Subject: Self-balancing lower-body exoskeleton for a gait clinic

We equip rehabilitation clinics. One customer wants a self-balancing exoskeleton for patients who cannot stand alone. The patient is strapped in seated; the machine then rises, walks, turns, sidesteps and sits without crutches. We expect to take 50 a year.

Patients are 1.60 to 1.90 m tall and weigh up to 100 kg. Hip to knee is 390 to 450 mm, knee to sole 470 to 580 mm. Hips and knees must bend 100 degrees. Beside the trunk, nothing may stand more than 80 mm above the hip joint, where the arms hang.

The room has a level, dry floor. Standing, the machine may be 700 mm wide, also when opened for boarding, 600 mm deep, and 1.85 m high at its longest setting. It may weigh 90 kg. Staff wipe it down with disinfectant.

In rising and sitting, each shin pushes forward with 600 N and each thigh rearward with 500 N. A slumping patient pulls the vest with 500 N at the shoulders, over both straps, and 1,000 N at the lower back. A therapist may pull 400 N on a handhold. The clinic's vest has 25 mm shoulder straps; its pelvic belt and foot straps are 38 mm.

The ceiling track ends in two EN 362 connectors that need 22 mm eyes. It must catch a fall at 3 g. The emergency stop must not depend on software, and a stop or loss of power must let the patient down slowly.

The clinic's chargers give 54.6 V, for 46.8 V packs. We need two hours at an average of 150 W.

We aim at 90,000 euros a machine, with at most 60,000 euros of tooling. Processes and suppliers are yours to choose.

## Design

I start with the weight. An 80 kg machine with a 100 kg patient presses on the floor with 180 × 9.81 = 1,766 N, all of it on one foot at every step. To balance without crutches, each foot has to be placed at any position and angle relative to the pelvis. That takes six axes a leg, twelve in all: three at the hip, one at the knee, two at the ankle.

**Three hip axes beside a seated patient**

The abduction axis runs fore and aft, 82 mm from the mid-plane, so its drive goes behind the pelvis. Flexion sits beside the hip. For rotation I weigh two places. Above the flexion drive, a 94 mm long drive on the arm's top face, 52 mm above the hip, would reach 146 mm; the limit is 80. So it hangs behind, with its vertical axis 160 mm behind the hip. The price is that this axis misses the patient's own hip by 204 mm: at 20 degrees a point there moves 71 mm with the thigh. The fit at the ends of that range has to be tried with patients, but only after a jointed dummy has shown the pull on its hip. The rotation stops must close in to what that allows, at the price of smaller turns.

The flexion drive starts 202 mm from the mid-plane and is 94 long. That makes 2 × 296 = 592 mm overall.

**One cartridge layout, eight times**

Hip rotation, hip flexion and knee share one cartridge, 110 mm across; abduction uses the same layout one size up, 138 mm. Each has a frameless motor, a strain wave set and a crossed roller bearing in turned housings. Complete bought actuators would save work, but the price aim favours component sets: 50 machines need 300 like cartridges of the small size. Pilots, a dowel and a diamond pin let any cartridge fit any of its links.

The small motor gives 1.25 N m × 120 = 150 N m, so the reducer sets the limits: 87 N m rated, 217 peak. Speed is 3,600 / 120 = 30 rpm, or 180 degrees a second.

- Knee, rising: 883 N a leg acts at most about 180 mm behind the knee, which asks for 159 N m.
- Hip flexion, rising with the longest thigh: 883 N × 280 mm less 370 N of leg × 310 mm, about 132 N m.
- Hip rotation: upright it carries no gravity. Leaning 10 degrees it needs 1,766 × 0.205 × sin 10° = 63 N m.
- Abduction, on one leg: I estimate 133 kg acting 136 mm inboard, 177 N m. A reducer wears with the cube of its torque, so alternating legs bring the mean effect to 177 × ∛0.5 = 140 N m against 137 rated and 372 peak. Its life at walking speed has to be worked out before release, and a larger set fitted if that falls short.

Of the small cartridges' bearings, that of hip rotation has the longest lever, 205 mm to the ankle: 362 N m, and about 570 with the load 142 mm ahead of the ankle. I estimate its static moment rating at over 1,100 N m.

**An ankle driven from the calf**

Two more cartridges at the ankle would put their mass at the fast end of the leg, and each would need the full torque of its own axis. Instead two ball screws in the calf push rods down to the heel. Together they pitch the foot; opposed they roll it. Each 0.9 N m motor, through a 24 to 30 belt and a 5 mm lead, gives 2π × 0.9 × 1.25 / 0.005 = 1.41 kN. On a lever of about 100 mm the pair makes 250 N m after losses, 83 continuous. Roll has 120 N m peak while pitch asks for none; standing over the outer heel pad's centre needs at most 1,766 × 0.0285 = 50. Further forward the outer edge asks for more, as the foot is toed out 8 degrees.

Pitch is the limit on gait. With nothing left for roll, 250 N m holds one-legged weight 142 mm ahead of the ankle, while the toe pads are 213 mm ahead. The walk must keep the load behind that point.

**Links, lengths and skins**

At 50 a year, castings do not repay their patterns, so the links are milled from 7075 plate, with corners a cutter can reach. The ankle link and its pins are 42CrMo4, because the foot hangs 90 mm inboard of the pitch pivot.

The thigh is a 78 mm square 6061 tube over a slide, which also houses two servo boards and their trays. Its settings run from 380 to 460 mm. The shank slides from 457 to 607 mm. Screws clamp both against nut plates, and slot ends stop them.

Covers, pads and small plastic holders come to 19 different shapes. At an assumed 10,000 euros a mould that is 190,000 euros, three times the tooling allowance. They are printed in PA12 powder, with 2.5 mm walls on most covers. The backrest is the exception: a large hollow shell suits rotation moulding in HDPE, whose tool is simple. Its moulding scatter is taken up by jig-drilled holes and slots. Two bent aluminium stays carry the shoulder straps past the plastic.

**Stopping without brakes**

The drums have no room for brakes. Each servo board instead shorts its motor's winding unless the stop line, its gate supply and its controller all agree. One contact of the stop button opens the main transistors; the other drops the stop line. Neither passes through a processor. The machine then sinks slowly into its tether.

Each motor has its board on its own link, so no motor or encoder lead crosses a joint. One trunk of power, data and stop wires runs down each leg through the 9 mm bores of the drives. At the leg's 20 A fuse, five wires a pole carry 4 A each. Steel fingers, lugs and pins stop each joint one degree past its range.

**Assembly and service**

Cartridges are built on the bench, the finished motor going in after the splines and the encoder's reader after that. Abduction drives go into the pelvis beam, then hip brackets, arms, thighs, shanks and calves follow. The trunk parts at a plug in each hip arm, so a leg comes off whole. Covers, pads and the back come last. The pack sits behind a hatch.

**Check**

- Leg lengths: met, 380 to 460 mm for 390 to 450, and 457 to 607 for 470 to 580. Bend: met, hip 115 and knee 110 degrees for 100.
- Beside the trunk: met upright, 63 mm above the hip; missed with a leg swung fully out, when the cover over the hip arm rises to about 115 mm, or 130 with the leg turned out as well. A stop at 4 degrees would cure that, as the cover of a turned-out leg reaches 244 mm outside the abduction axis: 63 × cos 4° + 244 × sin 4° = 79.9 mm. But it would leave too little for sidesteps: to bring a level pelvis over one ankle, 69 mm aside and 811 mm below the hip, the other leg already swings out 4.9 degrees. So the range stays, and a pair of slings comes with each machine. Staff loop them on the vest's shoulder straps, to hold the patient's forearms in front while the machine steps; whether that will do is for the clinic to say.
- Width: met, 592 mm, or 618 with the knee pads swung open, of 700. Depth: met, 537 mm of 600 over the stop button. Height: met, 1,672 mm of 1,850 at the longest setting. Mass: met, 80 kg of 90.
- Rising, walking, sidestepping and sitting: not shown. The motions have to be computed within the drives' limits, then tried with the dummy before patients.
- Turns: missed until the trial with the dummy has set the rotation stops, and then to be tried with patients.
- 100 kg patient: missed until two roots are thicker, and then to be tested. I estimate 230 MPa at the shank's root in walking, against 250 for a load that comes and goes. The hip arm's root reaches about 215 MPa when peak torque and one-legged stance coincide, above the 160 that 7075 endures when a load fully reverses, though well under yield. Both roots must be thickened, by as much as a fatigue sum with the reserve due to a part that carries a person asks; that eats into the 10 kg left.
- Shin, 600 N: the knee bar sees 600 × 111.5 / 672 = 100 MPa; the printed pad and the latch are to be tested. Thigh, 500 N: the cuff's arm sees about 85 MPa; the printed cuff is to be tested.
- Vest: 250 N on each stay gives 137 MPa at its upper screw; 500 N on one anchor bar gives 30 MPa. Together the pulls bend the back frame's neck, 116 × 8 mm, to (500 × 464 + 1,000 × 137) / 1,237 = 298 MPa: under yield, but above the 250 for repeated loads, so it must be thickened too. Webbing and fixings are to be tested.
- Strap sizes: met, with slots for 25 and 38 mm webbing.
- Handhold, 400 N: to be tested, as the printed housing is clamped in the joint.
- Fall at 3 g: 2.65 kN a lug, 11 MPa beside the 22 mm eye; the frame behind needs a proof load. Eye size: met.
- Stop independent of software: met by the circuit. Slow descent: to be tested.
- Voltage: met, 46.8 V, charged at 54.6. Charger: open until the clinic names its current, as the socket's fuse is 5 A, and agrees to fit the plug that comes with the machine. Two hours at 150 W: missed by a hair. 46.8 × 6.4 = 299.5 Wh against 300, with no reserve for ageing. A spare pack comes with each machine, but swapping cuts the power; unless the clinic agrees to that pause, with the patient held by the tether, the pack must grow.
- Disinfectant: to be tested. Most outer metal surfaces are painted or anodised and foam is closed-cell, but the back and the drum caps have vents, so the machine must be wiped, not sprayed.
- Price and tooling: not costed. Shared cartridges, printed covers and milled links serve them.

One more hazard is open: empty and upright, the machine's weight lies behind its heel pads. It parks leaning 5 degrees forward, but only under power. Switched off, or on its charger, whose plug drops the stop line, it must hang in its tether. A flat pack or a pressed stop would let it fall too, so the clinic must be asked to park it there always.

The model below still has the old roots, the old neck and the old rotation stops. All hold up its release, and so does the clinic's word on the slings and the parking, as each can hurt someone.

design.py (build123d, millimetres) builds the pieces and their assembly, and ends with product, the parts list, where each made piece names the folder of its shop programs. Part 1 of 5:

FILE: design.py
"""The robot faces -y and its left leg is on +x. Left pieces are drawn; right ones are the same piece or its mirror.
The pieces of one link share that link's origin. In an outline, a third number rounds that corner; in a turned profile, it chamfers it."""
import math
from collections import defaultdict
from dataclasses import dataclass, replace
from functools import cache

from build123d import *


CUT, KEEP = Mode.SUBTRACT, Mode.INTERSECT
HERE = Location()
UP, DOWN = (0, 0, 1), (0, 0, -1)
OUT, IN = (1, 0, 0), (-1, 0, 0)
BACK, FRONT = (0, 1, 0), (0, -1, 0)


def sin(degrees):
    return math.sin(math.radians(degrees))


def cos(degrees):
    return math.cos(math.radians(degrees))


def frame(origin, z, x=None):
    return Plane(origin, x_dir=x, z_dir=z).location


def on_circle(diameter, angles, z):
    return [(diameter / 2 * cos(a), diameter / 2 * sin(a), z) for a in angles]


def evenly(count, start=0):
    return [start + 360 * k / count for k in range(count)]


def symmetric(half):
    return half + [(-x, *rest) for x, *rest in reversed(half)]


# ---------------------------------------------------------------- Screws and fits
# All screws and ring nuts go in with locking compound, which also seals the holes into the grease rooms; the splines' faces get liquid gasket.
CAP, BUTTON, SUNK = "ISO4762", "ISO7380", "ISO10642"
PITCH = {3: 0.5, 4: 0.7, 5: 0.8, 6: 1, 8: 1.25}
CLEARANCE = {3: 3.4, 4: 4.5, 5: 5.5, 6: 6.6, 8: 9}  # ISO 273 medium
HEAD = {CAP: {3: 5.5, 4: 7, 5: 8.5, 6: 10, 8: 13}, BUTTON: {3: 5.7, 4: 7.6, 5: 9.5, 6: 10.5, 8: 14}, SUNK: {d: 2.24 * d for d in PITCH}}
PLAY = 0.04  # off the diameter of a pilot
RING_PLAY, SLIDE_PLAY, PLUG_PLAY = 0.1, 0.15, 0.05  # a cartridge in its link; a slide and a plug in a machined square bore
TIGHT = 0.03  # on the diameter of a ground, pressed shaft
PITCH_PIN_TIGHT, ROLL_PIN_TIGHT = 0.08, 0.05
BOND = 0.05  # on the diameter of a bonded seat
LEAD_IN = 0.5
EDGE_BREAK = 0.3  # on milled edges that a hand meets; left out of the solids


@dataclass(frozen=True)
class Screws:
    """A pattern of like screws. Each seat lies under a head, z pointing out; grip is what they pass before their thread bites."""
    kind: str
    d: int
    length: int
    grip: float
    seats: list
    sink: float = 0  # depth of the counterbore

    def at(self, *places):
        return replace(self, seats=[place * seat for place in places for seat in self.seats])

    def clear(self, wider=0):
        """Cuts the clearance holes, with their countersinks or counterbores."""
        r, head = (CLEARANCE[self.d] + wider) / 2, (HEAD[self.kind][self.d] + wider) / 2
        mouth = [(r, r - head), (head, 0)] if self.kind == SUNK else [(r, 0), (head + 0.25, 0)] if self.sink else [(r, 0)]
        top = [(mouth[-1][0], self.sink)] if self.sink else []
        turn([(0, -self.grip), (r, -self.grip), *mouth, *top, (0, self.sink)], CUT, self.seats)

    def tap(self, depth=None):
        """Cuts the tapped holes, 3 pitches past the tips unless a depth is given."""
        end = self.grip + depth if depth else self.length + 3.1 * PITCH[self.d]
        turn([(0, -self.grip), (self.d / 2, -self.grip), (self.d / 2, -end), (0, -end)], CUT, self.seats)


def screws(kind, d, length, grip, out, points, sink=0):
    return Screws(kind, d, length, grip, [frame(p, out) for p in points], sink)


# ---------------------------------------------------------------- Rotary drives
@dataclass(frozen=True)
class Drive:
    """A joint cartridge. z runs from the output face to the motor; the wires leave toward +x."""
    drum: float  # outside diameter
    flange: float  # z of the face that the link's ring seats on
    pilot: float  # diameter in that ring
    mount: tuple  # bolt circle, screw and its length
    dowel: tuple  # circle, diameter and length
    output: tuple  # bolt circle and screw
    bearing: tuple  # crossed rollers: bore, outside, width
    seal: float  # diameter that the lip runs on
    room: tuple  # diameter and z of the room round the hub nut
    cup: tuple  # flexspline: z of its face, depth to the circular spline, pitch diameter
    boss: tuple  # flexspline boss: diameter, bore, bolt circle, thickness, screw and its length
    spline: tuple  # circular spline: diameter, width, bolt circle, screw, its length and count
    motor: tuple  # stator diameter, stack, end winding, air gap diameter, rotor bore
    ratio: int

    spline_z = property(lambda s: s.cup[0] + s.cup[1])
    motor_z = property(lambda s: s.spline_z + s.spline[1])
    stack_z = property(lambda s: s.motor_z + 9)
    rim = property(lambda s: s.stack_z + s.motor[1] + s.motor[2] + 0.7)
    end = property(lambda s: s.rim + SHIELD)
    shoulder = property(lambda s: BEARING_Z + s.bearing[2])
    housing_relief = property(lambda s: (s.bearing[1] + 2.4, BEARING_Z - 1, BEARING_Z + 1))  # thread reliefs: diameter, z and z
    hub_relief = property(lambda s: (s.bearing[0] - 1.6, s.shoulder - 1.5, s.shoulder + 0.5))
    rim_circle = property(lambda s: s.spline[0] - 6.5)
    mount_screws = property(lambda s: screws(CAP, *s.mount[1:], RING - RING_RECESS, UP, on_circle(s.mount[0], evenly(8, 22.5), s.flange + RING - RING_RECESS)))
    dowels = property(lambda s: [Pos(p) for p in on_circle(s.dowel[0], (135, 225), s.flange - DOWEL_DEPTH)])  # carry the torque, and let it in one way only
    spline_screws = property(lambda s: screws(CAP, *s.spline[3:5], s.spline[1], UP, on_circle(s.spline[2], evenly(s.spline[5], TIE_ANGLE + 180 / s.spline[5]), s.motor_z)))
    tie_screws = property(lambda s: screws(CAP, s.spline[3], TIE_LENGTH, s.end - s.motor_z, UP, on_circle(s.spline[2], evenly(4, TIE_ANGLE), s.end)))
    cup_screws = property(lambda s: screws(CAP, *s.boss[4:], s.boss[3] + CLAMP_RING, UP, on_circle(s.boss[2], evenly(8), s.cup[0] + s.boss[3] + CLAMP_RING)))
    shield_screws = property(lambda s: screws(BUTTON, 3, 8, SHIELD, UP, on_circle(s.rim_circle, (90, 180, 270), s.end)))
    reader_screws = property(lambda s: screws(BUTTON, 3, 6, 2 * READER_EAR, UP, on_circle(READER_EARS, (90, 270), s.end + 2 * READER_EAR)))

    def output_screws(self, ear, length, sink=0):
        return screws(SUNK, self.output[1], length, ear - sink, DOWN, on_circle(self.output[0], evenly(8, 22.5), sink - ear), sink)


SMALL = Drive(drum=110, flange=28, pilot=88, mount=(96, 4, 30), dowel=(99, 5, 12), output=(56, 6), bearing=(70, 100, 13), seal=80, room=(90, 23.5),
              cup=(10.5, 21.8, 63.5), boss=(40, 20, 30, 5.5, 6, 16), spline=(85, 10, 75, 4, 16, 16), motor=(69, 18, 4.5, 51, 40), ratio=120)
LARGE = Drive(drum=138, flange=42, pilot=114, mount=(123, 5, 35), dowel=(126, 6, 16), output=(64, 8), bearing=(80, 120, 16), seal=95, room=(111, 36),
              cup=(27, 23.8, 81.3), boss=(52, 26, 40, 6, 8, 20), spline=(110, 14, 100, 5, 25, 12), motor=(85, 13, 5.5, 63, 51), ratio=160)
BEARING_Z = 6  # the crossed roller bearing's outer face
RING, RING_RECESS = 26, 2  # a link's ring round the cartridge, and the recess for the screw heads
DOWEL_DEPTH = 6  # in the gear housing
DIAMOND_LAND, DIAMOND_RELIEF = 2.5, 0.4  # the second dowel's head is relieved toward the first, so that any cartridge goes into any seat
HUB_PILOT, HUB_PILOT_HEIGHT = 40, 2.5
HUB_NUT, SEAL_SECTION, SEAL_WIDTH, SEAL_Z = 4, 4, 4, 1.4
TIE_ANGLE, TIE_LENGTH, TIE_PLAY = 22.5, 40, 0.3  # four screws hold the finished motor on the tapped holes of the circular spline
CLAMP_RING, SHIELD = 2.5, 2
SHIELD_SPIGOT = (2.5, 1.4)  # length and wall; it passes outside the end winding
LEAD_NOTCH = 8  # way out for the phase leads
WIRE_TUBE, WIRE_BORE, WIRE_TUBE_Z = 11, 9, 6  # it is pressed down to a shoulder at that z
ROTOR_BEARING = (17, 26, 5)  # 6803, sealed
ROTOR_JOURNAL, ROTOR_SEAT = 17.01, 26.03  # the front outer ring is bonded, the rear one floats
WAVE_BORE, INNER_SEAL = 16, 17  # the wave generator's plug is bored for the rotor's nose, and for a seal that runs on the wire tube
READER, READER_BORE, READER_EARS, READER_EAR = 32, 18, 41, 1.5
GUIDE_BORE, GUIDE_MOUTH = 8.6, 3.9  # the guide keeps the trunk off the edge of the turning tube: bore, and radius of its mouth
DRUM_R = SMALL.drum / 2
DRUM_GAP = DRUM_R + 0.7  # what a link leaves round a drum
CAP_Z, CAP_EAVES, CAP_TOP, CAP_DISH = SMALL.flange + RING, 79, 94, 22
WALL = 2.5  # printed covers
WIRE_WAY = 30  # notch in a cap, and window in the link behind it
GROOVE = 8  # wire groove in an ear
CAP_SCREWS = screws(BUTTON, 3, 12, SHIELD + 4.5, UP, on_circle(SMALL.rim_circle, evenly(4, 45), SMALL.end + 4.5), 15)
CLIPS = {"Trunk": (6.2, 7.8), "Thin": (2.8, 5)}  # bundle diameter and outside size
CAP_VENTS, CAP_NIPPLE = [(41, -7), (46, 0), (41, 7)], (6, 84.5, 91)  # the middle one stands proud: diameter, z from and to
SHIELD_CLAMP = (26, -5)  # on the end shield
CLAMP_SCREW = screws(BUTTON, 3, 5, 2.5, UP, [(0, -8, 2.5)])
EAR_CLIP = 40  # from the axis, keyed in an ear's groove
# End stops: a steel finger on the cartridge's link runs in a slot of the output's link, too narrow for a fingertip
OVERRUN = 1  # degrees past each end of a range
FINGER_THICK, FINGER_HALF, FINGER_TIP, FINGER_PLAY = 5, 12, 43.5, 0.5
FINGER_FOOT = (47, 60.5, 37.5)  # from and to this far from the axis, and half width
FINGER_SCREWS = screws(SUNK, 5, 16, FINGER_THICK, DOWN, [(54, y, -FINGER_THICK) for y in (-30.5, 30.5)])

# ---------------------------------------------------------------- Axes
HIP_Z, THIGH_LENGTH, THIGH_LEAN = 955, 395, 7
KNEE_Z = HIP_Z - THIGH_LENGTH
ABDUCTION_X, ABDUCTION_FACE = 82, 253
ROTATION_X, ROTATION_Y, ROTATION_FACE = 208, 160, 38
HIP_FACE, KNEE_FACE, THIGH_X = 202, 172, 246
ANKLE_X, ANKLE_Y, ANKLE_Z, OBLIQUE = 69, 9, 144, 40
HEEL_Y, TOE_OUT = 70, 8
THIGH_TRAVEL, SHANK_TRAVEL = (-15, 65), (-63, 87)  # thigh 380 to 460, knee to footplate 457 to 607
# The thighs lean inward, so the standing pose abducts each hip 0.01 degrees for each millimetre that they are let out. Empty, the robot parks leaning 5 degrees forward.
RANGES = {"hip abduction": (-10, 17), "hip rotation": (-10, 20), "hip flexion": (-15, 115), "knee": (0, 110), "ankle pitch": (-9, 16), "ankle roll": (-18, 18)}

PELVIS = Pos(0, 0, HIP_Z)
THIGH = Pos(THIGH_X, 0, HIP_Z) * Rot(0, THIGH_LEAN, 0)
CALF = Pos(ANKLE_X, 0, 0)
ABDUCTION_DRIVE = frame((ABDUCTION_X, ABDUCTION_FACE, 0), FRONT, (-1, 0, 1))  # from the pelvis' origin, as are the next three
ROTATION_AXIS = frame((ROTATION_X, ROTATION_Y, ROTATION_FACE), DOWN, BACK)
ROTATION_DRIVE = ROTATION_AXIS * Rot(0, 0, 20)  # its wires leave beside its board
HIP_DRIVE = frame((HIP_FACE, 0, 0), OUT, DOWN)
KNEE_DRIVE = frame((KNEE_FACE, 0, KNEE_Z), OUT, UP)
ANKLE = frame((0, ANKLE_Y, ANKLE_Z), (0, sin(OBLIQUE), cos(OBLIQUE)), OUT)  # from the calf's origin; y runs down the oblique axis
FOOT = Pos(0, HEEL_Y, 0) * Rot(0, 0, TOE_OUT)  # from the calf's origin

# ---------------------------------------------------------------- Boards
PCB, STANDOFF = 1.6, 4
SERVO_BOARD, POWER_BOARD, FOOT_BOARD, KEY_BOARD = (84, 44), (130, 70), (60, 44), (92, 20)
BOARD_INSET = 4  # holes from the edges
KEY_PITCH, KEY_D, KEY_DEPTH = 25, 18, 6.6  # depth: from the panel's face to the board's
KEY_TRAVEL, KEY_PLAY, KEY_SUNK, SWITCH_HEIGHT = 0.25, 0.2, 0.8, 1.6  # sunk: a flat hand lands on the panel
KEYS = [KEY_PITCH * (k - 1.5) for k in range(4)]
KEY_HOLES = [(-KEY_PITCH, 0), (KEY_PITCH, 0)]
KEY_CARRIER = (96, 25)
SERVO_PLUGS = {"J1": -34, "J2": 34, "J3": -21.5, "J4": 9, "J5": 16, "J6": 23}  # along the middle: trunk, trunk, motor, encoder, keys, foot
POWER_PLUGS = {"J1": (-51, 23), "J2": (-59, 12), "J3": (-27, -29), "J4": (27, -29), "J5": (2, 28),  # pack, power switch, two legs, computer
               "J6": (21, 30), "J7": (59, -6), "J8": (50, 30), "J9": (-59, 2), "J10": (22, 15)}  # stop button, brake resistor, remote socket, pack status, charger
PACK_FUSE = (-29, 28)  # its holder's peg
FOOT_PLUGS = {"J1": (26.5, 0), "J2": (15, -18.5), "J3": (15, 18.5), "J4": (-15, -18.5), "J5": (-15, 18.5)}  # calf, four load cells


def board_holes(size):
    return [(sx * (size[0] / 2 - BOARD_INSET), sy * (size[1] / 2 - BOARD_INSET)) for sx in (-1, 1) for sy in (-1, 1)]


def board_screws(size):
    return screws(BUTTON, 3, 6, PCB, UP, [(x, y, PCB) for x, y in board_holes(size)])


KEY_SCREWS = screws(BUTTON, 3, 5, PCB, DOWN, [(x, y, -KEY_DEPTH - PCB) for x, y in KEY_HOLES])

# ---------------------------------------------------------------- Pelvis and back, from the middle of the hip axis
PELVIS_R = LARGE.drum / 2
FRAME_Y = (143, 151)
PELVIS_Y = (FRAME_Y[1], ABDUCTION_FACE - LARGE.flange)
PELVIS_PAD = 121  # half width of its flat top
PELVIS_WAY = (28, 50)  # x of the wire way up into the back
FRAME_SCREWS = screws(SUNK, 8, 25, 8, FRONT, [(x, FRAME_Y[0], z) for x, z in [(-14, 56), (14, 56), (0, 25), (0, -25), (-14, -56), (14, -56)]])
FRAME_OUTLINE = symmetric([(80, 40), (80, PELVIS_R), (58, PELVIS_R, 4.2), (58, 78, 4.2), (178, 137, 30), (140, 374, 46)])
ABDUCTION_LUG = (78, 14, 187, 199.5)  # reach, width, y and y of the two stops that meet the hip bracket's web
LUG_X, LUG_Y, LUG_BASE = 113, 174, (16, 40, 8)
LUG_LOOP, LUG_SLOT = (5, 56, 4, 25), (40, 7, 14.5)  # for a 38 mm pelvic belt: thickness, length, z from and to; length, width and z
LUG_SCREWS = screws(SUNK, 6, 16, LUG_BASE[2], UP, [(0, y, LUG_BASE[2]) for y in (-12, 12)])

BACKREST_OUTLINE = symmetric([(121, -67, 38), (123, 95, 30), (212, 131, 42), (125, 565, 66)])
BACKREST_WINDOW = symmetric([(101, 397, 20), (80, 516, 26)])
BACKREST_Y, BACKREST_HOLLOW, BACKREST_THICK, BACKREST_EDGE, BACKREST_WALL = 125, 520, 26, 9, 3
BACKREST_CURL = (380, 565, 40)  # from this height to that one it curls back by so much
BACKREST_FILL, BACKREST_TOP_FILL = 1.3, 2  # radii that the melt leaves inside, round the openings and in the acute top corner
BACKREST_FLAT = 392  # its rear is flat up to here
SHOULDER_SLOT = (81, 533, 42, 9, 25)
BELT_SLOT = (37, 124, 35, 16, 0)
FRAME_SLOT = 7  # width of the slot behind it: the vest's 25 mm straps pass both, and end in a slide behind the frame
BACKREST_SLEEVE, SLEEVE_TIGHT = (5.3, 7, 6), 0.1  # pressed in, it takes each front screw's preload past the plastic
BACKREST_SCREWS = screws(BUTTON, 5, 12, BACKREST_SLEEVE[2], FRONT, [(x, FRAME_Y[0] - BACKREST_SLEEVE[2], z) for x, z in symmetric([(37, 101), (89, 124)])], 30)
BACKREST_COUNTERBORE, BACKREST_STOCK = 10, 2  # the four holes are moulded so much smaller, and drilled in one jig
DRILL_CONE = 0.6  # slope of a 118 degree point
BACKREST_LEDGE = DRILL_CONE * (BACKREST_COUNTERBORE - HEAD[BUTTON][BACKREST_SCREWS.d]) / 2  # the drill stops so far short, and the head's rim meets its cone
BACKREST_INSERT = (7, 10)  # M6, knurled and melted in: diameter and length
SHOULDER_WASHER = (6.4, 18, 1.6)  # ISO 7093
SHOULDER_FLOAT = (13, 9)  # length and width of the slots under them, which take up the shell's shrinkage
SHOULDER_SCREWS = screws(BUTTON, 6, 20, 8 + SHOULDER_WASHER[2], BACK, [(x, FRAME_Y[1] + SHOULDER_WASHER[2], 355) for x in (-82, 82)])  # keep the shell on the frame
# A stay lies in the rear of each arm of the backrest. The shoulder strap passes both and ends in a slide behind the stay, which takes its pull to the frame
STAY_THICK, STAY_PLAY, STAY_X = 8, 1.3, (95, 133)
STAY_BEND_Z, STAY_RADIUS, STAY_ANGLE = 474, 40, 33
STAY_LEG = [(STAY_X[0], STAY_BEND_Z), (108, 395, 50), (108, 280, 6), (146, 280, 6), (146, 395, 50), (STAY_X[1], STAY_BEND_Z)]
STAY_HEAD = [(STAY_X[1], 0), (113, 40, 20), (57, 68, 10), (45, 43, 10), (87, 21, 20), (STAY_X[0], 0)]  # x, and up from the bend's end
STAY_SLOT = (SHOULDER_SLOT[0], 40, 36, 6, -27)
STAY_SCREWS = screws(SUNK, 6, 16, 8, BACK, [(124, FRAME_Y[1], z) for z in (295, 345)])
BACKREST_VENT, VENT_PLUG = frame((196.2, 104, 210), (5, 0, 1), BACK), (7, 1.2)  # spin-welded plugs shut the mould's vents; only their heads are drawn
ANCHOR = Pos(132, FRAME_Y[0], 206)
ANCHOR_SIZE, ANCHOR_SLOPE = (56, 128), 15
ANCHOR_DEPTHS = (30, 30 + ANCHOR_SIZE[0] * sin(ANCHOR_SLOPE) / cos(ANCHOR_SLOPE))  # at its inner and outer edge
ANCHOR_SLOT, ANCHOR_BAR = (21, 116), 17
ANCHOR_BARS = [(-12.5, -24), (12.5, -31)]
ANCHOR_SCREWS = screws(CAP, 6, 16, 8, BACK, [(-12, 8, z) for z in (-40, 40)])
BAR_SCREWS = [screws(SUNK, 4, 16, (ANCHOR_SIZE[1] - ANCHOR_SLOT[1]) / 2, (0, 0, s), [(x, y, s * ANCHOR_SIZE[1] / 2) for x, y in ANCHOR_BARS]) for s in (1, -1)]

HOUSING_LEAN, HOUSING_CORNER, HOUSING_TOP, HOUSING_WALL = 9, (184, 134), 380, 3
HOUSING_OUTLINE = symmetric([(56, 69.5, 20), (*HOUSING_CORNER, 34), (HOUSING_CORNER[0] - (HOUSING_TOP - HOUSING_CORNER[1]) * sin(HOUSING_LEAN) / cos(HOUSING_LEAN), HOUSING_TOP, 50)])
HOUSING_SEAM, COVER_BACK, COVER_BEVEL = 238, 291, (126, 21)  # bevel: from this x, so deep at the widest
HOUSING_PANEL = (110, 52, 208, 2)  # raised on the top: width, depth, y, height
HOUSING_LIP = 348  # z where its sides end blunt beside the stays
SEAM_GROOVE = (3, 1)  # width and depth
HANDLE_RISE = 122  # up the housing's side from its corner
HANDLE = Pos(HOUSING_CORNER[0], 208, HOUSING_CORNER[1]) * Rot(0, -HOUSING_LEAN, 0) * Pos(0, 0, HANDLE_RISE)
HANDLE_SPAN, HANDLE_HEIGHT, HANDLE_SECTION, HANDLE_ROUND = 124, 55, (14, 26), 6
POST = (12, 146)  # thickness and length of the post behind each handle
POST_FOOT = FRAME_Y[1] - HANDLE.position.Y
HANDLE_SCREWS = screws(CAP, 6, 30, POST[0] + HOUSING_WALL, IN, [(-POST[0] - HOUSING_WALL, 0, s * HANDLE_SPAN / 2) for s in (-1, 1)])
POST_SCREWS = screws(SUNK, 5, 20, 8, FRONT, [(-HOUSING_WALL - 8, POST_FOOT - 8, z) for z in (-58, 58)])
COVER_BOSSES = symmetric([(122, 122), (108, 358)])
COVER_SCREWS = screws(CAP, 4, 10, 4, BACK, [(x, HOUSING_SEAM + 4, z) for x, z in COVER_BOSSES], 60)
COVER_FLOAT = 0.5  # on the diameter of their holes, for the shrinkage of two printed pieces
INSERT = (5, 6)  # M4 heat-set insert: diameter and length
# What the back holds
TETHER = Pos(100, FRAME_Y[1], 361)  # each lug stands in a well in the housing's top, open upward
TETHER_EYE, TETHER_REACH, TETHER_RIM, TETHER_THICK, TETHER_FOOT = 22, 31, 10, 12, -58  # for an EN 362 connector
TETHER_WELL = (60, 215, 340)  # width, y of its back, z of its floor
TETHER_SCREWS = screws(SUNK, 6, 20, 8, FRONT, [(0, -8, z) for z in (-48, -23, 2)])
ABDUCTION_BOARD = frame((27, FRAME_Y[1] + STANDOFF, 170), BACK, UP)
RESISTOR_PLACE, RESISTOR = frame((-80, FRAME_Y[1], 175), BACK, UP), (50, 16, 16)
RESISTOR_SCREWS = screws(BUTTON, 3, 8, 2, UP, [(s * 19.85, s * 11.5, 2) for s in (-1, 1)])
POWER_PLACE = frame((0, FRAME_Y[1] + STANDOFF, 256), BACK, IN)
COMPUTER_PLACE, COMPUTER = frame((0, FRAME_Y[1], 333), BACK, IN), (110, 70, 30)
COMPUTER_SOCKET = (-20, 14)
COMPUTER_SCREWS = screws(CAP, 4, 10, 3, UP, [(x, y, 3) for x in (-61, 61) for y in (-25, 25)])
BATTERY, BATTERY_SOCKET, BATTERY_Y, BATTERY_Z = (150, 62, 100), (52, 32), 222, 181  # y: its front face
STATUS_SOCKET = (28, 32)
PACK_KEY = (40, 8, 4)  # x, width and depth of the groove under the pack
CRADLE_RIM, CRADLE_SHELF, CRADLE_PLAY, CRADLE_FLARE = 22, 55, 0.3, 2.5
PACK_TIE, PACK_LEAD = Vector(51, 192, 281), 9  # the pack's lead is tied here to an arm of the cradle; its diameter
CRADLE_LEGS = symmetric([(113, 140), (113, 222)])
CRADLE_SCREWS = screws(CAP, 4, 12, 5, BACK, [(x, FRAME_Y[1] + 5, z) for x, z in CRADLE_LEGS], 130)
HATCH, HATCH_Z = (212, 160), 205  # leaves finger room at the pack's sides and plug
HATCH_SCREWS = screws(BUTTON, 4, 8, HOUSING_WALL, BACK, [(x, COVER_BACK, HATCH_Z) for x in (-114, 114)])
VENT, VENT_PITCH, VENT_COUNT, VENT_ROWS = (20, 2), 6, 15, [(0, 100), (45, 270)]  # x and z of the row in the cover and of that in the hatch: cooling air and the buzzer's sound
STOP_WELL, SWITCH_WELL = (76, 17), (24, 5)  # diameter and depth: the stop's head stands 10 proud, the power switch lies 3.5 deep
STOP_PLACE = frame((-57, COVER_BACK - STOP_WELL[1], 334), BACK, IN)
SWITCH_PLACE = frame((105, COVER_BACK - SWITCH_WELL[1], 322), BACK, IN)
CHARGE_PLACE, CHARGE_DEPTH = frame((-66, COVER_BACK - SWITCH_WELL[1], 101), BACK, IN), 22
REMOTE_PLACE = frame((-114, COVER_BACK, 316), BACK, IN)
BACK_KEYS = frame((35, COVER_BACK, 330), BACK, IN)

# ---------------------------------------------------------------- Hip bracket and hip arm, from the middle of the hip axis
BRACKET_EAR, BRACKET_EAR_R, BRACKET_HALF, BRACKET_BOX = 18, 48, 43, 48  # half heights of the ear and of the box round the board
BRACKET_BACK = ABDUCTION_FACE + BRACKET_EAR
BRACKET_INNER, BRACKET_WEB = ABDUCTION_X + PELVIS_R + 6, ABDUCTION_X + PELVIS_R + 3
BRACKET_PLAN = [(ABDUCTION_X, ABDUCTION_FACE), (BRACKET_INNER, ABDUCTION_FACE, 8.5), (BRACKET_INNER, 200), (250, 200), (237, BRACKET_BACK, 14), (ABDUCTION_X, BRACKET_BACK)]
BRACKET_BOX_PLAN = [(BRACKET_INNER, 200), (248, 200), (235, BRACKET_BACK - 3.5, 11), (BRACKET_INNER, BRACKET_BACK - 3.5)]
BRACKET_POCKET = (167, 230, -44, 44, 224)  # x, z and its floor's y
BRACKET_WINDOW = 214  # the wires pass outside this x
ROTATION_BOARD = frame((191.5, BRACKET_POCKET[4] + STANDOFF, 0), BACK, UP)
BRACKET_SCREWS = LARGE.output_screws(BRACKET_EAR, 30).at(ABDUCTION_DRIVE)
BRACKET_COVER_PLAN = [(ABDUCTION_X, 150), (264.4, 150), (240, BRACKET_BACK + WALL, 17), (ABDUCTION_X, BRACKET_BACK + WALL)]
BRACKET_COVER_FRONT, BRACKET_COVER_HALF, BRACKET_DOME = 177, 51, 282
BRACKET_COVER_LIP = 191  # y where its outer wall ends blunt at the drum
BRACKET_COVER_SCREWS = screws(BUTTON, 4, 10, WALL, BACK, [(156, BRACKET_BACK + WALL, z) for z in (-30, 30)])
ARM_X = (180, 195, 266)  # inner face, outer face of the plate, outer face of the beam
ARM_EAR, ARM_BOTTOM, ARM_BEAM_BOTTOM = 14, -47, -30
ARM_TOP = ROTATION_FACE + ARM_EAR
ARM_END, ARM_WALL = 106, 59  # the beam ends at this y, and so far from the rotation axis
ARM_ROOT, ARM_FLARE = 5, 45  # the ear leaves the beam at its full width: radii under it and in plan
ARM_POCKET = (196, 250, 63, 92, -18)  # x, y and its floor's z
ARM_TOP_SCREWS = SMALL.output_screws(ARM_EAR, 20, 3).at(ROTATION_AXIS)
ARM_HIP_SCREWS = SMALL.output_screws(HIP_FACE - ARM_X[0], 30).at(HIP_DRIVE)
ARM_SOCKETS = screws(CAP, 8, 9, 0, OUT, [(ARM_X[2], 90, z) for z in (14, 38)])  # empty M8 holes for accessories
ARM_COVER_X, ARM_HOOD = 176, (-2, 81, 63, 274)  # hood: from y, to y, top, outer x
ARM_HOOD_LIP = -6.5  # y where the hood ends blunt over the drum
ARM_COVER_SCREWS = screws(BUTTON, 3, 8, 2, IN, [(ARM_X[0] - 2, y, z) for y in (-30, 30) for z in (-30, 30)], 2)
ARM_LID_SCREWS = screws(SUNK, 3, 8, WALL, UP, [(ROTATION_X + x, ROTATION_Y + 30, ARM_TOP + WALL) for x in (-30, 30)])

# ---------------------------------------------------------------- Thigh, along its own leaning axis from the hip
TUBE, TUBE_WALL, TUBE_CORNER, TUBE_Z = 78, 3, 5, (-285, -68)
TUBE_BORE, TUBE_STOCK_WALL = TUBE - 2 * TUBE_WALL, 3.5  # broached to size
SLIDE_STOCK, SLIDE_WALL, SLIDE_CORNER, SLIDE_Z = 73, 5.5, 6.5, (-318, -120)
SLIDE, SLIDE_BORE = TUBE_BORE - SLIDE_PLAY, SLIDE_STOCK - 2 * SLIDE_WALL  # skimmed to run in the tube
SLIDE_SEAT = SLIDE_BORE + 1  # milled for the knee head's plug
PLUG, PLUG_BASE, PLUG_CORNER, PLUG_NOSE = 36, 18, 4.6, 1  # length of a head's plug, which is forked round the tray beyond its base; radius of its lead-in
HIP_HEAD_TIP, KNEE_HEAD_TIP = 47, 42  # a head's block ends so far from the drum's axis
HEAD_POCKET, HEAD_WAY = (4, 34, -22.5, 22.5), 21
THIGH_KEYS = frame((0, -TUBE / 2, -117.5), FRONT, UP)
SCALE_WINDOW = (-205, 32, 10)  # z, length, width
THIGH_NUT, THIGH_WASHER = (20, 50, 6), 2
THIGH_CLAMP = screws(BUTTON, 6, 16, 10, BACK, [(0, TUBE / 2 + THIGH_WASHER, z) for z in (-236, -251, -266)])
GIB_SCREWS = screws(BUTTON, 3, 5, 2, OUT, [(SLIDE / 2 + 5.05, y, z) for y, z in [(-5, -190), (22, -222)]])  # their tips set the slide's side play
TRAY, TRAY_FLOOR, TRAY_WING, TRAY_X = (96, 49, 46), 3, 2, -17  # length, width, depth
HIP_TRAY = frame((TRAY_X, 0, TUBE_Z[1] - PLUG_BASE), OUT, DOWN)
KNEE_TRAY = frame((TRAY_X, 0, SLIDE_Z[0] + PLUG_BASE), OUT, UP)
TRAY_BOARD = Pos(53, 0, TRAY_FLOOR + STANDOFF)
TRAY_FOOT = (PLUG - PLUG_BASE, PLUG - PLUG_BASE + 8)
TRAY_RELIEF = 0.4  # at its end, so that only the foot bears on the plug
TRAY_SCREWS = screws(CAP, 4, 16, 8, OUT, [(TRAY_FOOT[1], y, -8) for y in (-6, 6)])


def plug_screws(kind, d, length, size, bore, across, end, way):
    """Two rows of four, which draw a plug against its tube's inner and rear walls."""
    rows = [end + way * depth for depth in (9, 27)]
    seats = [frame((-size / 2, y, z), IN) for z in rows for y in (-15, 15)] + [frame((x, size / 2, z), BACK) for z in rows for x in (-across, across)]
    return Screws(kind, d, length, (size - bore + PLUG_PLAY) / 2, seats)


TUBE_SCREWS = plug_screws(BUTTON, 6, 12, TUBE, TUBE_BORE, 26, TUBE_Z[1], -1)
SLIDE_SCREWS = plug_screws(SUNK, 5, 10, SLIDE, SLIDE_SEAT, 24, SLIDE_Z[0], 1)
CUFF_BASE = (40, -190, -88, 13)  # width, z from and to, thickness
CUFF_BASE_SCREWS = screws(SUNK, 5, 12, TUBE_WALL, UP, [(x, 0, TUBE_WALL - TUBE) for x in KEYS[:3]]).at(THIGH_KEYS)  # driven through the key holes
# The cuff, from the middle of the hip axis
CUFF_ARM_Z = (-154, -114)
CUFF_ARM = Pos(0, 0, sum(CUFF_ARM_Z) / 2)
CUFF_ARM_PLAN = [(252, 52), (252, 64, 4), (200, 64, 20), (160, 89, 20), (78, 89, 4), (78, 77), (156, 77, 12), (196, 52, 12)]
CUFF_ARM_SCREWS = screws(CAP, 6, 16, 6, BACK, [(x, 58, CUFF_ARM.position.Z) for x in (219, 240)], 6)
CUFF_CENTRE, CUFF_R, PAD_THICK, PAD_R = (100, -18), 88, 5, 170
CUFF_OUTLINE = [(42, -188, 10), (174, -188, 16), (188, -104, 10), (42, -100, 16)]
CUFF_RIM = (-114, 5)  # its upper edge flares from this z, by so much
CUFF_EDGE = 0.8  # radius all round its hollow face
CUFF_SCREWS = screws(SUNK, 5, 16, 6, FRONT, [(x, 71, CUFF_ARM.position.Z) for x in (90, 110)], 3)
THIGH_PAD, THIGH_PAD_SIZE = Pos(82.5, -78, -175.5), (123, 137, 20)
INNER_PAD, INNER_PAD_SIZE = Pos(15.5, -5, -175), (4, 60, 130)
STRAP, STRAP_WIDTH, STRAP_THICK = Pos(0, 0, -168), 25, 1.5  # runs outside the cuff and both pads, and draws them onto the thigh
STRAP_WAY, STRAP_KEEPER = (STRAP_WIDTH + 2, 2.5), 1.5  # its tunnel through the thigh pad and its loops on the inner pad, and the wall over them
THIGH_PAD_THICK, THIGH_PAD_BEVEL = 7.5, (11, 3.5)  # bevel along its top and bottom: height and depth
# Liners of closed-cell foam: radius of the shell, angle, height and thickness
KNEE_LINER, CUFF_LINER, THIGH_LINER = (PAD_R, 37, 84, 10), (CUFF_R, 90, 78, 6), (PAD_R + PAD_THICK - THIGH_PAD_THICK, 40, 129, 6)
INNER_LINER, LINER_CORNER = (6, 54, 124), 16
CUFF_LINER_PLACE = Pos(*CUFF_CENTRE, -145) * Rot(0, 0, 172) * Pos(0, -CUFF_R)

# ---------------------------------------------------------------- Shank, from the floor between the feet
SHANK_X, SHANK_EAR, SHANK_ROOT = (166, 204), 14, 5  # root: radius where the ear meets the plate
SHANK_WALL, SHANK_WRAP = 59, (-42, 3)  # the plate ends so far from the knee's axis, between these angles from straight down, and runs out on tangents
SHANK_OUTLINE = [(-DRUM_R, KNEE_Z), (-DRUM_R, 428, 1), (-28, 428, 5.5), (-28, 351, 18), (80, 312, 5.5), (80, 180, 1), (163, 180, 1), (163, 375, 1), (25, 423, 8), (25, KNEE_Z)]
SHANK_TONGUE = (-47, 24, 488)  # carries the ear down onto the plate
SHANK_POCKET = [(-16, 496, 7), (-16, 360, 10), (100, 319), (100, 384), (14, 414, 10), (14, 496, 7)]
SHANK_POCKET_FLOOR = 186
SHANK_LID = [(-26, 487, 2), (-26, 353, 16), (86, 313, 2), (86, 399, 2), (23, 421, 10), (23, 487, 2)]
SHANK_LID_THICK = 1.5
SHANK_LID_PLACE = Pos(SHANK_X[0] - SHANK_LID_THICK / 2, 0, 0)
SHANK_LID_SCREWS = screws(BUTTON, 3, 6, SHANK_LID_THICK, IN, [(SHANK_X[0] - SHANK_LID_THICK, y, z) for y, z in [(-21, 470), (-21, 375), (70, 324), (70, 400)]])
SHANK_SCREWS = SMALL.output_screws(SHANK_EAR, 20).at(KNEE_DRIVE)
KNEE_CAP_SCREWS = screws(SUNK, 3, 8, WALL, DOWN, on_circle(84, evenly(4, 45), -SHANK_EAR - WALL))
GUIDE_Y, GUIDE_FLOOR = (88, 155), 197
SLIDER_Z, SLIDER_WALL, SLIDER_SIDE = (140, 376), 6, 10
SHANK_NUT = 8
SHANK_NUT_PLACE = Pos(GUIDE_FLOOR - SLIDER_WALL - SHANK_NUT / 2, 0, 0)
SHANK_CLAMP_POINTS = [(107, 215), (136, 247), (107, 280)]
SHANK_CLAMP = screws(BUTTON, 6, 20, SHANK_X[1] - GUIDE_FLOOR + SLIDER_WALL, OUT, [(SHANK_X[1], y, z) for y, z in SHANK_CLAMP_POINTS])
SHANK_MARK = (186, 499, 18, 5)  # recess in the front edge: x, z, length, width
SHANK_WINDOW = (sum(GUIDE_Y) / 2, 290, 36, 14)  # y, z, length, width
BAR_PIVOT, BAR_SECTION, BAR_REACH, BAR_BEND = (197, -4, 465), (12, 28), (-145, -112), 42
BAR_PIN, BAR_BORE, BAR_LATCH, BAR_SWING, PLUNGER_Z = 5, 5.1, -42, 90, 428
LATCH_PIN, LATCH_BORE = 6, 6.2
STRIKER, STRIKER_SLOPE = (10, 12), 30  # reach and width of the ramp that presses the pin down as the bar shuts
KNEE_PAD, KNEE_PAD_SIZE, PAD_BLOCK = Pos(-111.5, -87, 0), (131, 136, 22), (72, 42, 13)  # from the bar's pivot
KNEE_PAD_FLARE = (42, 70, 30)  # above and below this height it curls away from the shin: radius, degrees
KNEE_PAD_SCREWS = screws(SUNK, 5, 25, PAD_BLOCK[2] + 4.5, BACK, [(x, 4.5, 0) for x in (-18, 18)], 3)

# ---------------------------------------------------------------- Calf, from the floor under the oblique axis
CALF_Z, CALF_BACK, CALF_SIDE = (140, 371), (156, 163), (68, 91)
ANKLE_BOSS, ANKLE_R = (74, 106), 33
ANKLE_BRACKET = [(ANKLE_Y, CALF_Z[0]), (CALF_BACK[0], CALF_Z[0]), (CALF_BACK[0], CALF_Z[1], 10), (68, CALF_Z[1], 10), (68, 272, 12), (-2, 160)]
SLIDER_SCREWS = screws(CAP, 6, 25, 14, IN, [(CALF_SIDE[1] - 14, y, z) for y, z in [(93, 155), (93, 245), (150, 155), (150, 245), (150, 355)]], 9)
CALF_SCREWS = screws(SUNK, 6, 20, 7, BACK, [(79.5, CALF_BACK[1], z) for z in (175, 225, 275, 335)])
CALF_WAY = (141, 303)  # y and z of the wire hole
SHELL_FRONT, SHELL_HOLLOW, SHELL_HALF = 66, 7, 67.5
SHELL_TAB = (-14, 38)  # of its floor, under the calf frame
SHELL_BEVEL = (8, 30)  # of its upper inner corner
SHELL_SEAM, SHELL_NOTCH = 52, (75, 10)  # x; the notch outside it: y of its back, depth. It ends ahead of the outer pulley
CALF_STEP = (150, 350)  # y and z of the step in the upper rear edge, which clears the thigh cuff at full bend
LINTEL, LINTEL_HALF, LINTEL_WALL = Pos(5, 0, 0), 62, 6.5
LINTEL_SCREWS = screws(SUNK, 3, 10, 3, UP, [(x, sum(CALF_BACK) / 2 - 0.5, CALF_STEP[1] + 3) for x in (-45, 45)])
ROOF_SCREWS = screws(SUNK, 3, 10, WALL, UP, [(x, CALF_STEP[0] - LINTEL_WALL / 2, CALF_Z[1]) for x in (-40, 40)])
SHELL_SCREW = screws(SUNK, 3, 10, WALL, DOWN, [(sum(SHELL_TAB) / 2, sum(CALF_BACK) / 2, CALF_Z[0])])
# The two ankle actuators
SCREW_X, SCREW_Y, SCREW_D, SCREW_LEAD, SCREW_Z = 21, 126, 12, 5, (197, 330)
MOTOR_X, MOTOR_Y, MOTOR_Z, MOTOR_SIZE, MOTOR_PILOT = 42, 93.2, 338, (40, 88), 16
MOTOR_SLOT = (-1, 2.5)  # each motor slides outward in slots until its belt is taut
NIP = 0.3  # the thrust bearings stand proud of the shelf, so that the retainer clamps them
RETAINER_Z = 344
SHELF_Z, SHELF_FRONT, SUPPORT_Z = (324, RETAINER_Z - NIP), 80, (188, 196)
FIXED_BEARING, END_BEARING = (8, 22, 14), (6, 13, 5)  # a matched pair of 708, and a 686
BELT_PITCH, BELT_WIDTH, MOTOR_TEETH, SCREW_TEETH, PULLEY_Z, PULLEY_BORE = 3, 9, 24, 30, 349, 6
SHAFT_FLAT = 2.5  # from the axis, for a pulley's set screw
RAIL_Z, RAIL_PITCH, RAIL_HEIGHT = (199, 349), 25, 13  # size 12 miniature rail
CARRIAGE, CARRIAGES = (27, 34.7), (-2.5, 32.5)  # width and length; two, at these heights over the nut, take the rod's moment as a couple
NUT_D, NUT_FLANGE, CARRIER = 24, 8, (40, 28)
SHELF_SCREWS = screws(SUNK, 5, 20, 7, BACK, [(x, CALF_BACK[1], 334) for x in (-55, -42, 0, 42, 55)])
SUPPORT_SCREWS = screws(SUNK, 4, 16, 7, BACK, [(x, CALF_BACK[1], 192) for x in (-10, 10)])
RETAINER_SCREWS = screws(CAP, 4, 12, 3 + NIP, UP, [(x, y, RETAINER_Z + 3) for x, y in [(-38, SCREW_Y), (0, SCREW_Y - 7), (0, SCREW_Y + 7), (38, SCREW_Y)]])
MOTOR_SCREWS = screws(BUTTON, 3, 10, SHELF_Z[1] - MOTOR_Z, UP, on_circle(30, evenly(3, 90), SHELF_Z[1] - MOTOR_Z))
RAIL_SCREWS = screws(CAP, 3, 8, 3.5, FRONT, [(0, CALF_BACK[0] - 3.5, RAIL_Z[0] + RAIL_PITCH * (k + 0.5)) for k in range(6)], 4.5)
CARRIER_BACK = CALF_BACK[0] - RAIL_HEIGHT - SCREW_Y
CARRIAGE_SCREWS = screws(BUTTON, 3, 6, 3, FRONT, [(x, CARRIER_BACK - 3, z) for x in (-10, 10) for z in (-7.5, 7.5)], 32)
CARRIER_SCREWS = CARRIAGE_SCREWS.at(*(Pos(0, 0, z) for z in CARRIAGES))
NUT_SCREWS = screws(CAP, 4, 14, NUT_FLANGE, DOWN, on_circle(33, (16, 164, 196, 344), -CARRIER[1] / 2 - NUT_FLANGE))
CALF_TRAY_SCREWS = screws(SUNK, 4, 12, 3, FRONT, [(x, SHELF_FRONT - 3, 334) for x in (-9, 9)])
CALF_BOARDS = [frame((0, CALF_BACK[0] - STANDOFF, 165.5), FRONT, IN), frame((0, SHELF_FRONT + STANDOFF, 165.5), BACK, OUT)]

# ---------------------------------------------------------------- Ankle, from where its axes cross
TAPER_BEARING, TAPER_CUP, TAPER_SPAN = (25, 47, 15), 11.5, 32  # two 32005 back to back
TAPER_SEAT, BALL_SEAT, END_SEAT = 46.97, 18.97, 12.99  # press seats of the outer rings
TAPER_SEAL = (46, 39, 0.3)  # Nilos ring, clamped on the inner ring's back, its edge on the outer ring: outside, flat and sheet
PIVOT_CAP, PIVOT_COLLAR = 46, 34
PIVOT_END, PIVOT_BORE, PIVOT_FLOOR, PIVOT_GAP = 31, 21, 24.5, 0.5  # a cap's spigot bears in its pin: z of the pin's end, its bore, z of the floor, and the room at both
FORK = (68, 113)
LINK_BAND, LINK_HUB, HEEL_R = (-22, 9), (74, 98), 29
LINK_PLAN = [(FORK[1], -40), (FORK[1], 50, 10), (22, LINK_HUB[1], 10), (-40, LINK_HUB[1]), (-40, LINK_HUB[0]), (33, LINK_HUB[0], 10), (FORK[0], 48, 10), (FORK[0], -40)]
LINK_RECESS = [(94, 40, 2.2), (115, 40, 2.2), (94, 56, 2.2)]  # in its underside
LINK_COLLAR = 3  # behind the hub's flat top, it covers the roll bearing
# Pitch stops: a tooth in the fork's throat runs between two lugs of the ankle bracket
PITCH_TOOTH, PITCH_LUG, PITCH_LUG_X = (-1, LINK_BAND[1]), 44.5, (77, CALF_SIDE[1])  # z of its faces; their reach; their sides
PITCH_PIVOT = frame((ANKLE_BOSS[1], 0, 0), IN, BACK)  # z runs through both bearings toward the cap
ROLL_PIVOT = frame((0, LINK_HUB[1] + 1, 0), BACK, UP)
PIVOT_SCREWS = screws(SUNK, 4, 20, TAPER_SPAN + 6 - PIVOT_FLOOR, UP, on_circle(14, evenly(3), TAPER_SPAN + 6))
HEEL_CAP_SCREWS = screws(BUTTON, 3, 8, 2, FRONT, [(x, LINK_HUB[0] - 2, 3) for x in (-20, 20)])
HEEL_LENGTH, HEEL_TONGUE = 38, (20, 24)  # tongue: front y and underside z
ROLL_STOP, ROLL_STOP_PIN = 32, (6, 20, 14)  # a pin this far under the oblique axis runs in a slot of the heel bracket: diameter, length, depth in the link
ROLL_STOP_PLACE = frame((0, LINK_HUB[1] - ROLL_STOP_PIN[2], -ROLL_STOP), BACK)
ROD_LENGTH, ROD_THICK, ROD_WIDTH, ROD_EYE = 200, 8, 22, 13
BALL, RACE_WIDTH = (8, 19, 14), 6  # spherical bearing: bore, outside, width of the ball
ROD_LOW_X, ROD_LOW_ALONG, ROD_TOP_Y = 54, 114, 134
ROD_LOW = Vector(ROD_LOW_X, ANKLE_Y + ROD_LOW_ALONG * cos(OBLIQUE), ANKLE_Z - ROD_LOW_ALONG * sin(OBLIQUE))
ROD_TOP_X = SCREW_X + CARRIER[0] / 2 + BALL[2] / 2
ROD_TOP = Vector(ROD_TOP_X, ROD_TOP_Y, ROD_LOW.Z + math.sqrt(ROD_LENGTH**2 - (ROD_TOP_X - ROD_LOW.X) ** 2 - (ROD_TOP_Y - ROD_LOW.Y) ** 2))
BALL_SCREW = screws(BUTTON, 8, 22, BALL[2], UP, [(0, 0, BALL[2] / 2)])
HEEL_BALL_SCREW = replace(BALL_SCREW, length=30)

# ---------------------------------------------------------------- Foot, from the floor between the heel pads
FOOT_Z, FOOTPLATE = (14, 36), 4
FOOT_OUTLINE = symmetric([(56, -305, 27), (50, -200, 200), (54, 19, 12)])
FOOT_FLARE = round(math.degrees(math.atan2(*(rear - waist for waist, rear in zip(FOOT_OUTLINE[1][:2], FOOT_OUTLINE[2])))), 3)  # of each side, from the waist to the heel
SOLE_X, SOLE_Y, SOLE_D, TREAD = 28.5, (0, -277), 55, 3
SOLES = [Pos(s * SOLE_X, y, 0) * Rot(0, 0, 90 - 90 * s) for y in SOLE_Y for s in (-1, 1)]
CELL_D, CELL_HUB, CELL_Z, SOLE_TOP, TOE_GAP = 48, 28, (6, 17), 13, 21  # each pad is a cup on the rim of its load cell, whose hub is piloted in the frame
LEAD_GROOVE = 18  # z of its floor
CELL_SCREWS = screws(CAP, 4, 12, 5.5, DOWN, on_circle(18, evenly(4, 45), CELL_Z[1] - 5.5), 6)
SOLE_SCREWS = screws(SUNK, 3, 8, CELL_Z[0] - TREAD, DOWN, on_circle(42, evenly(6), TREAD))
STRAP_SLOTS, STRAP_SLOT, STRAP_SLOT_X = (-176, -83), 40, 43.5  # for 38 mm webbing
FOOT_POCKET = (-35, 35, -235, -96, 8)
FOOT_CEILING, FOOT_WAY, GROMMET = 32, (-41, -28), 6
FOOT_BOARD_PLACE = frame((0, -145, FOOT_CEILING - STANDOFF), DOWN, BACK)
HEEL_SCREWS = screws(SUNK, 8, 20, HEEL_TONGUE[1] - FOOT_Z[0], DOWN, [(x, y, FOOT_Z[0]) for x, y in [(-10, 30), (10, 30), (0, 50), (0, 72)]])
FOOTPLATE_SCREWS = screws(SUNK, 4, 12, FOOTPLATE, UP, [(x, y, FOOT_Z[1] + FOOTPLATE) for x, y in symmetric([(43, -236), (43, -130)])])
FOOT_LID_SCREWS = screws(BUTTON, 4, 8, 1, DOWN, [(x, y, FOOT_Z[0] - 1) for x, y in symmetric([(42, -220), (42, -145), (42, -114)])])

# ================================================================ Sketches and features
def outline(points):
    """A polygon with rounded corners."""
    area = sum(a[0] * b[1] - a[1] * b[0] for a, b in zip(points, points[1:] + points[:1]))
    face = Face(Wire.make_polygon([p[:2] for p in (points if area > 0 else points[::-1])]))
    for x, y, *radius in points:
        if radius and radius[0]:
            face = face.fillet_2d(radius[0], [face.vertices().sort_by_distance((x, y, 0))[0]])
    return face


def box(x0, x1, y0, y1, r=0):
    return outline([(x0, y0, r), (x1, y0, r), (x1, y1, r), (x0, y1, r)])


def oblong(width, height, r=0, x=0, y=0):
    return box(x - width / 2, x + width / 2, y - height / 2, y + height / 2, r)


def disc(r, x=0, y=0):
    return Face(Wire.make_circle(r, Plane((x, y, 0))))


def slot(x, y, length, width, angle=0):
    with BuildSketch() as sketch:
        with Locations((x, y)):
            SlotOverall(length, width, rotation=angle)
    return sketch.face()


def sector(inner, outer, first, last):
    """Of a ring, between two angles less than 120 degrees apart."""
    return (disc(outer) - disc(inner)) & outline([(0, 0), *(point[:2] for point in on_circle(4 * outer, (first, last), 0))])


def blend(r, first, *others):
    """The faces as one, rounded where their outlines cross."""
    corners = [v for face in (first, *others) for v in face.vertices()]
    whole = first.fuse(*others).clean().faces()[0]
    return whole.fillet_2d(r, [v for v in whole.vertices() if min(v.distance_to(c) for c in corners) > 0.01])


def inset(face, by):
    return Face(face.outer_wire().offset_2d(-by, kind=Kind.INTERSECTION)) if by else face


def creases(part):
    """The edges where two faces meet at over 40 degrees, each with its middle."""
    normals = defaultdict(list)
    for face in part.faces():
        for edge in face.edges():
            normals[edge].append(face.normal_at(edge @ 0.5))
    return [(edge, edge @ 0.5) for edge, sides in normals.items() if sides[0].get_angle(sides[-1]) > 40]


def prism(plane, faces, start, end, mode, at):
    """Sketches the faces on a plane and extrudes them from start to end."""
    plane = Plane(at * plane.offset(start).location)
    with BuildSketch(plane) as sketch:
        add(faces)
    extrude(sketch.sketch, amount=end - start, dir=plane.z_dir, mode=mode)


def along_x(faces, x0, x1, mode=Mode.ADD, at=HERE):
    prism(Plane.YZ, faces, x0, x1, mode, at)


def along_y(faces, y0, y1, mode=Mode.ADD, at=HERE):
    prism(Plane.XZ, faces, -y1, -y0, mode, at)


def along_z(faces, z0, z1, mode=Mode.ADD, at=HERE):
    prism(Plane.XY, faces, z0, z1, mode, at)


def turn(profile, mode=Mode.ADD, places=(HERE,)):
    """Revolves a face, or a profile of (radius, z), about the z axis of each place."""
    if isinstance(profile, list):
        points = []
        for before, (r, z, *size), after in zip(profile[-1:] + profile, profile, profile[1:] + profile[:1]):
            corner = Vector(r, z)
            points += [corner + (Vector(*p[:2]) - corner).normalized() * size[0] for p in (before, after)] if size else [corner]
        profile = Face(Wire.make_polygon(points))
    with BuildPart(mode=Mode.PRIVATE) as round_body:
        with BuildSketch(Plane.XZ):
            add(profile)
        revolve(axis=Axis.Z)
    add([place * round_body.solid() for place in places], mode=mode)


def ring(bore, outside, z0, z1, mode=Mode.ADD, places=(HERE,)):
    turn([(bore / 2, z0), (outside / 2, z0), (outside / 2, z1), (bore / 2, z1)], mode, places)


def seat(d, mouth, floor, *places):
    """A bore with a lead-in at its mouth."""
    way = math.copysign(LEAD_IN, floor - mouth)
    turn([(0, mouth), (d / 2 + LEAD_IN, mouth), (d / 2, mouth + way), (d / 2, floor), (0, floor)], CUT, places or (HERE,))


def link_ring(at):
    """The bore, recess and screw holes by which a link holds a small cartridge."""
    seat(SMALL.pilot, SMALL.flange, CAP_Z, at)
    ring(0, SMALL.drum - 6, CAP_Z - RING_RECESS, CAP_Z, CUT, [at])
    SMALL.mount_screws.at(at).clear()
    dowel_holes(SMALL, at)


def dowel_holes(s, *places):
    ring(0, s.dowel[1], 0, s.dowel[2] + 2, CUT, [place * dowel for place in places for dowel in s.dowels])  # H7


def hard_limits(joint):
    low, high = RANGES[joint]
    return low - OVERRUN, high + OVERRUN


def finger_sweep(first, last, tip, reach, r):
    """What a stop finger covers as it turns from one angle to the other."""
    corners = [(first, 30, -FINGER_HALF), (first, 80, -FINGER_HALF), ((first + last) / 2, 170, 0), (last, 80, FINGER_HALF), (last, 30, FINGER_HALF)]
    sweep = ((outline([(x * cos(a) - y * sin(a), x * sin(a) + y * cos(a)) for a, x, y in corners]) & disc(reach)).face() - disc(tip)).face()
    return sweep.fillet_2d(r, sweep.vertices().sort_by_distance((0, 0, 0)).filter_by(lambda v: abs(v.Y) > 0.01)[:2])


def finger_slot(joint, sense, at):
    """sense: the way that the finger turns about z as the joint's angle grows."""
    first, last = sorted(sense * limit for limit in hard_limits(joint))
    along_z(finger_sweep(first, last, FINGER_TIP - FINGER_PLAY, DRUM_GAP, 3.2), -FINGER_THICK - FINGER_PLAY, 0, CUT, at)


def finger_seat(at):
    along_z(box(0, FINGER_FOOT[1] + 0.2, -60, 60), -20, 0, CUT, at)
    FINGER_SCREWS.at(at).tap()


def board_bosses(size, *places):
    spots = [place * Pos(x, y) for place in places for x, y in board_holes(size)]
    ring(0, 7, -STANDOFF, 0, places=spots)
    board_screws(size).at(*places).tap()


def mirrored(left):
    with BuildPart() as right:
        add(left)
        mirror(about=Plane.YZ, mode=Mode.REPLACE)
    return right.part


def plain_ring(bore, outside, z0, z1):
    with BuildPart() as piece:
        ring(bore, outside, z0, z1)
    return piece.part


# ================================================================ Cartridge: made pieces
def gear_housing(s):
    race, top = s.bearing[1] / 2, s.motor_z + 4
    with BuildPart() as housing:
        turn([(race + 1, 0.5), (s.drum / 2, 0.5, 0.5), (s.drum / 2, s.flange, 0.5), ((s.pilot - RING_PLAY) / 2, s.flange), ((s.pilot - RING_PLAY) / 2, top, LEAD_IN),
              (s.spline[0] / 2, top, LEAD_IN), (s.spline[0] / 2, s.spline_z), (s.cup[2] / 2 + 0.75, s.spline_z), (s.cup[2] / 2 + 0.75, s.room[1]),
              (s.room[0] / 2, s.room[1]), (s.room[0] / 2, s.shoulder), (race, s.shoulder),  # H7 seat of the crossed roller bearing
              (race, BEARING_Z), (race + 1, BEARING_Z)])  # thread for the ring nut
        ring(0, *s.housing_relief, CUT)
        s.spline_screws.tap(s.spline_z - s.room[1])
        s.mount_screws.tap()
        dowel_holes(s, HERE)
    return housing.part


def output_hub(s):
    race, face, top = s.bearing[0] / 2, s.cup[0], s.shoulder + HUB_NUT
    hollow = [(s.cup[2] / 2 + 0.25, top), (s.cup[2] / 2 + 0.25, face - 1)] if face < top else []  # the small hub reaches round the cup
    with BuildPart() as hub:
        turn([(11, -HUB_PILOT_HEIGHT), ((HUB_PILOT - PLAY) / 2, -HUB_PILOT_HEIGHT, LEAD_IN), ((HUB_PILOT - PLAY) / 2, 0), (s.seal / 2, 0, LEAD_IN), (s.seal / 2, BEARING_Z),
              (race, BEARING_Z), (race, top, LEAD_IN),
              *hollow, (s.boss[0] / 2, face - 1), (s.boss[0] / 2, face), ((s.boss[1] - PLAY) / 2, face), ((s.boss[1] - PLAY) / 2, face + 5, LEAD_IN),
              (WIRE_TUBE / 2, face + 5, LEAD_IN), (WIRE_TUBE / 2, WIRE_TUBE_Z), (WIRE_BORE / 2, WIRE_TUBE_Z), (WIRE_BORE / 2, 4)])
        ring(s.hub_relief[0], s.seal, *s.hub_relief[1:], CUT)
        s.cup_screws.tap()
        s.output_screws(0, 14).tap()
    return hub.part


def ring_nut(s):
    """Clamps the outer ring on a 1 mm pitch thread, and carries the lip seal."""
    bore, thread = s.seal / 2 + SEAL_SECTION, s.bearing[1] / 2 + 1
    with BuildPart() as nut:
        turn([(bore, 0.8, LEAD_IN), (thread, 0.8, LEAD_IN), (thread, BEARING_Z, LEAD_IN), (bore, BEARING_Z)])
        ring(0, 2.5, 0, 3.5, CUT, [Pos(p) for p in on_circle(bore + thread, evenly(4), 0)])  # for a pin spanner
    return nut.part


def hub_nut(s):
    thread = s.bearing[0] / 2
    with BuildPart() as nut:
        turn([(thread, s.shoulder), (thread + 6, s.shoulder, 0.3), (thread + 6, s.shoulder + HUB_NUT, 0.3), (thread, s.shoulder + HUB_NUT)])
        ring(0, 2.5, 0, HUB_NUT, CUT, [Pos(p) for p in on_circle(2 * thread + 6, evenly(4), s.shoulder)])  # for a pin spanner
    return nut.part


def clamp_ring(s):
    z = s.cup[0] + s.boss[3]
    with BuildPart() as washer:
        ring(s.boss[1], s.boss[0], z, z + CLAMP_RING)
        s.cup_screws.clear()
    return washer.part


def wire_tube(s):
    r, top = (WIRE_TUBE + TIGHT) / 2, s.rim - 1.5
    with BuildPart() as tube:
        turn([(WIRE_BORE / 2, WIRE_TUBE_Z, 0.3), (r, WIRE_TUBE_Z, 0.3), (r, top, LEAD_IN), (WIRE_BORE / 2, top, 0.3)])
    return tube.part


def tie_holes(s):
    ring(0, s.tie_screws.d + TIE_PLAY, -s.tie_screws.grip, 0, CUT, s.tie_screws.seats)


def motor_housing(s):
    z, r, stator, race = s.motor_z, (s.spline[0] - PLAY) / 2, (s.motor[0] + BOND) / 2, ROTOR_SEAT / 2
    with BuildPart() as housing:
        turn([(11.5, z + 0.6), (s.cup[2] / 2 + 1, z + 0.6), (s.cup[2] / 2 + 1, z), (r, z, LEAD_IN), (r, s.rim, 0.3), (stator, s.rim, LEAD_IN), (stator, s.stack_z),
              (stator - 1.2, s.stack_z), (stator - 1.2, z + 6.6), (race, z + 6.6, 0.3), (race, z + 1.6), (11.5, z + 1.6)])
        ring(2 * race + 8, 2 * stator - 2.4, z + 5.2, z + 6.6, CUT)  # room for the end winding
        ring(2 * race + 8, min(2 * stator - 2.4, s.spline[2] - 10), z + 2.8, z + 5.2, CUT)
        along_z(oblong(20, LEAD_NOTCH, 0, stator + 7), s.rim - 6, s.rim, CUT)
        ring(0, HEAD[CAP][s.spline[3]] + 0.5, 0, s.spline[3] + 0.3, CUT, s.spline_screws.seats)  # over the heads of the spline's screws
        tie_holes(s)
        s.shield_screws.tap()
        if s is SMALL:
            CAP_SCREWS.tap()
    return housing.part
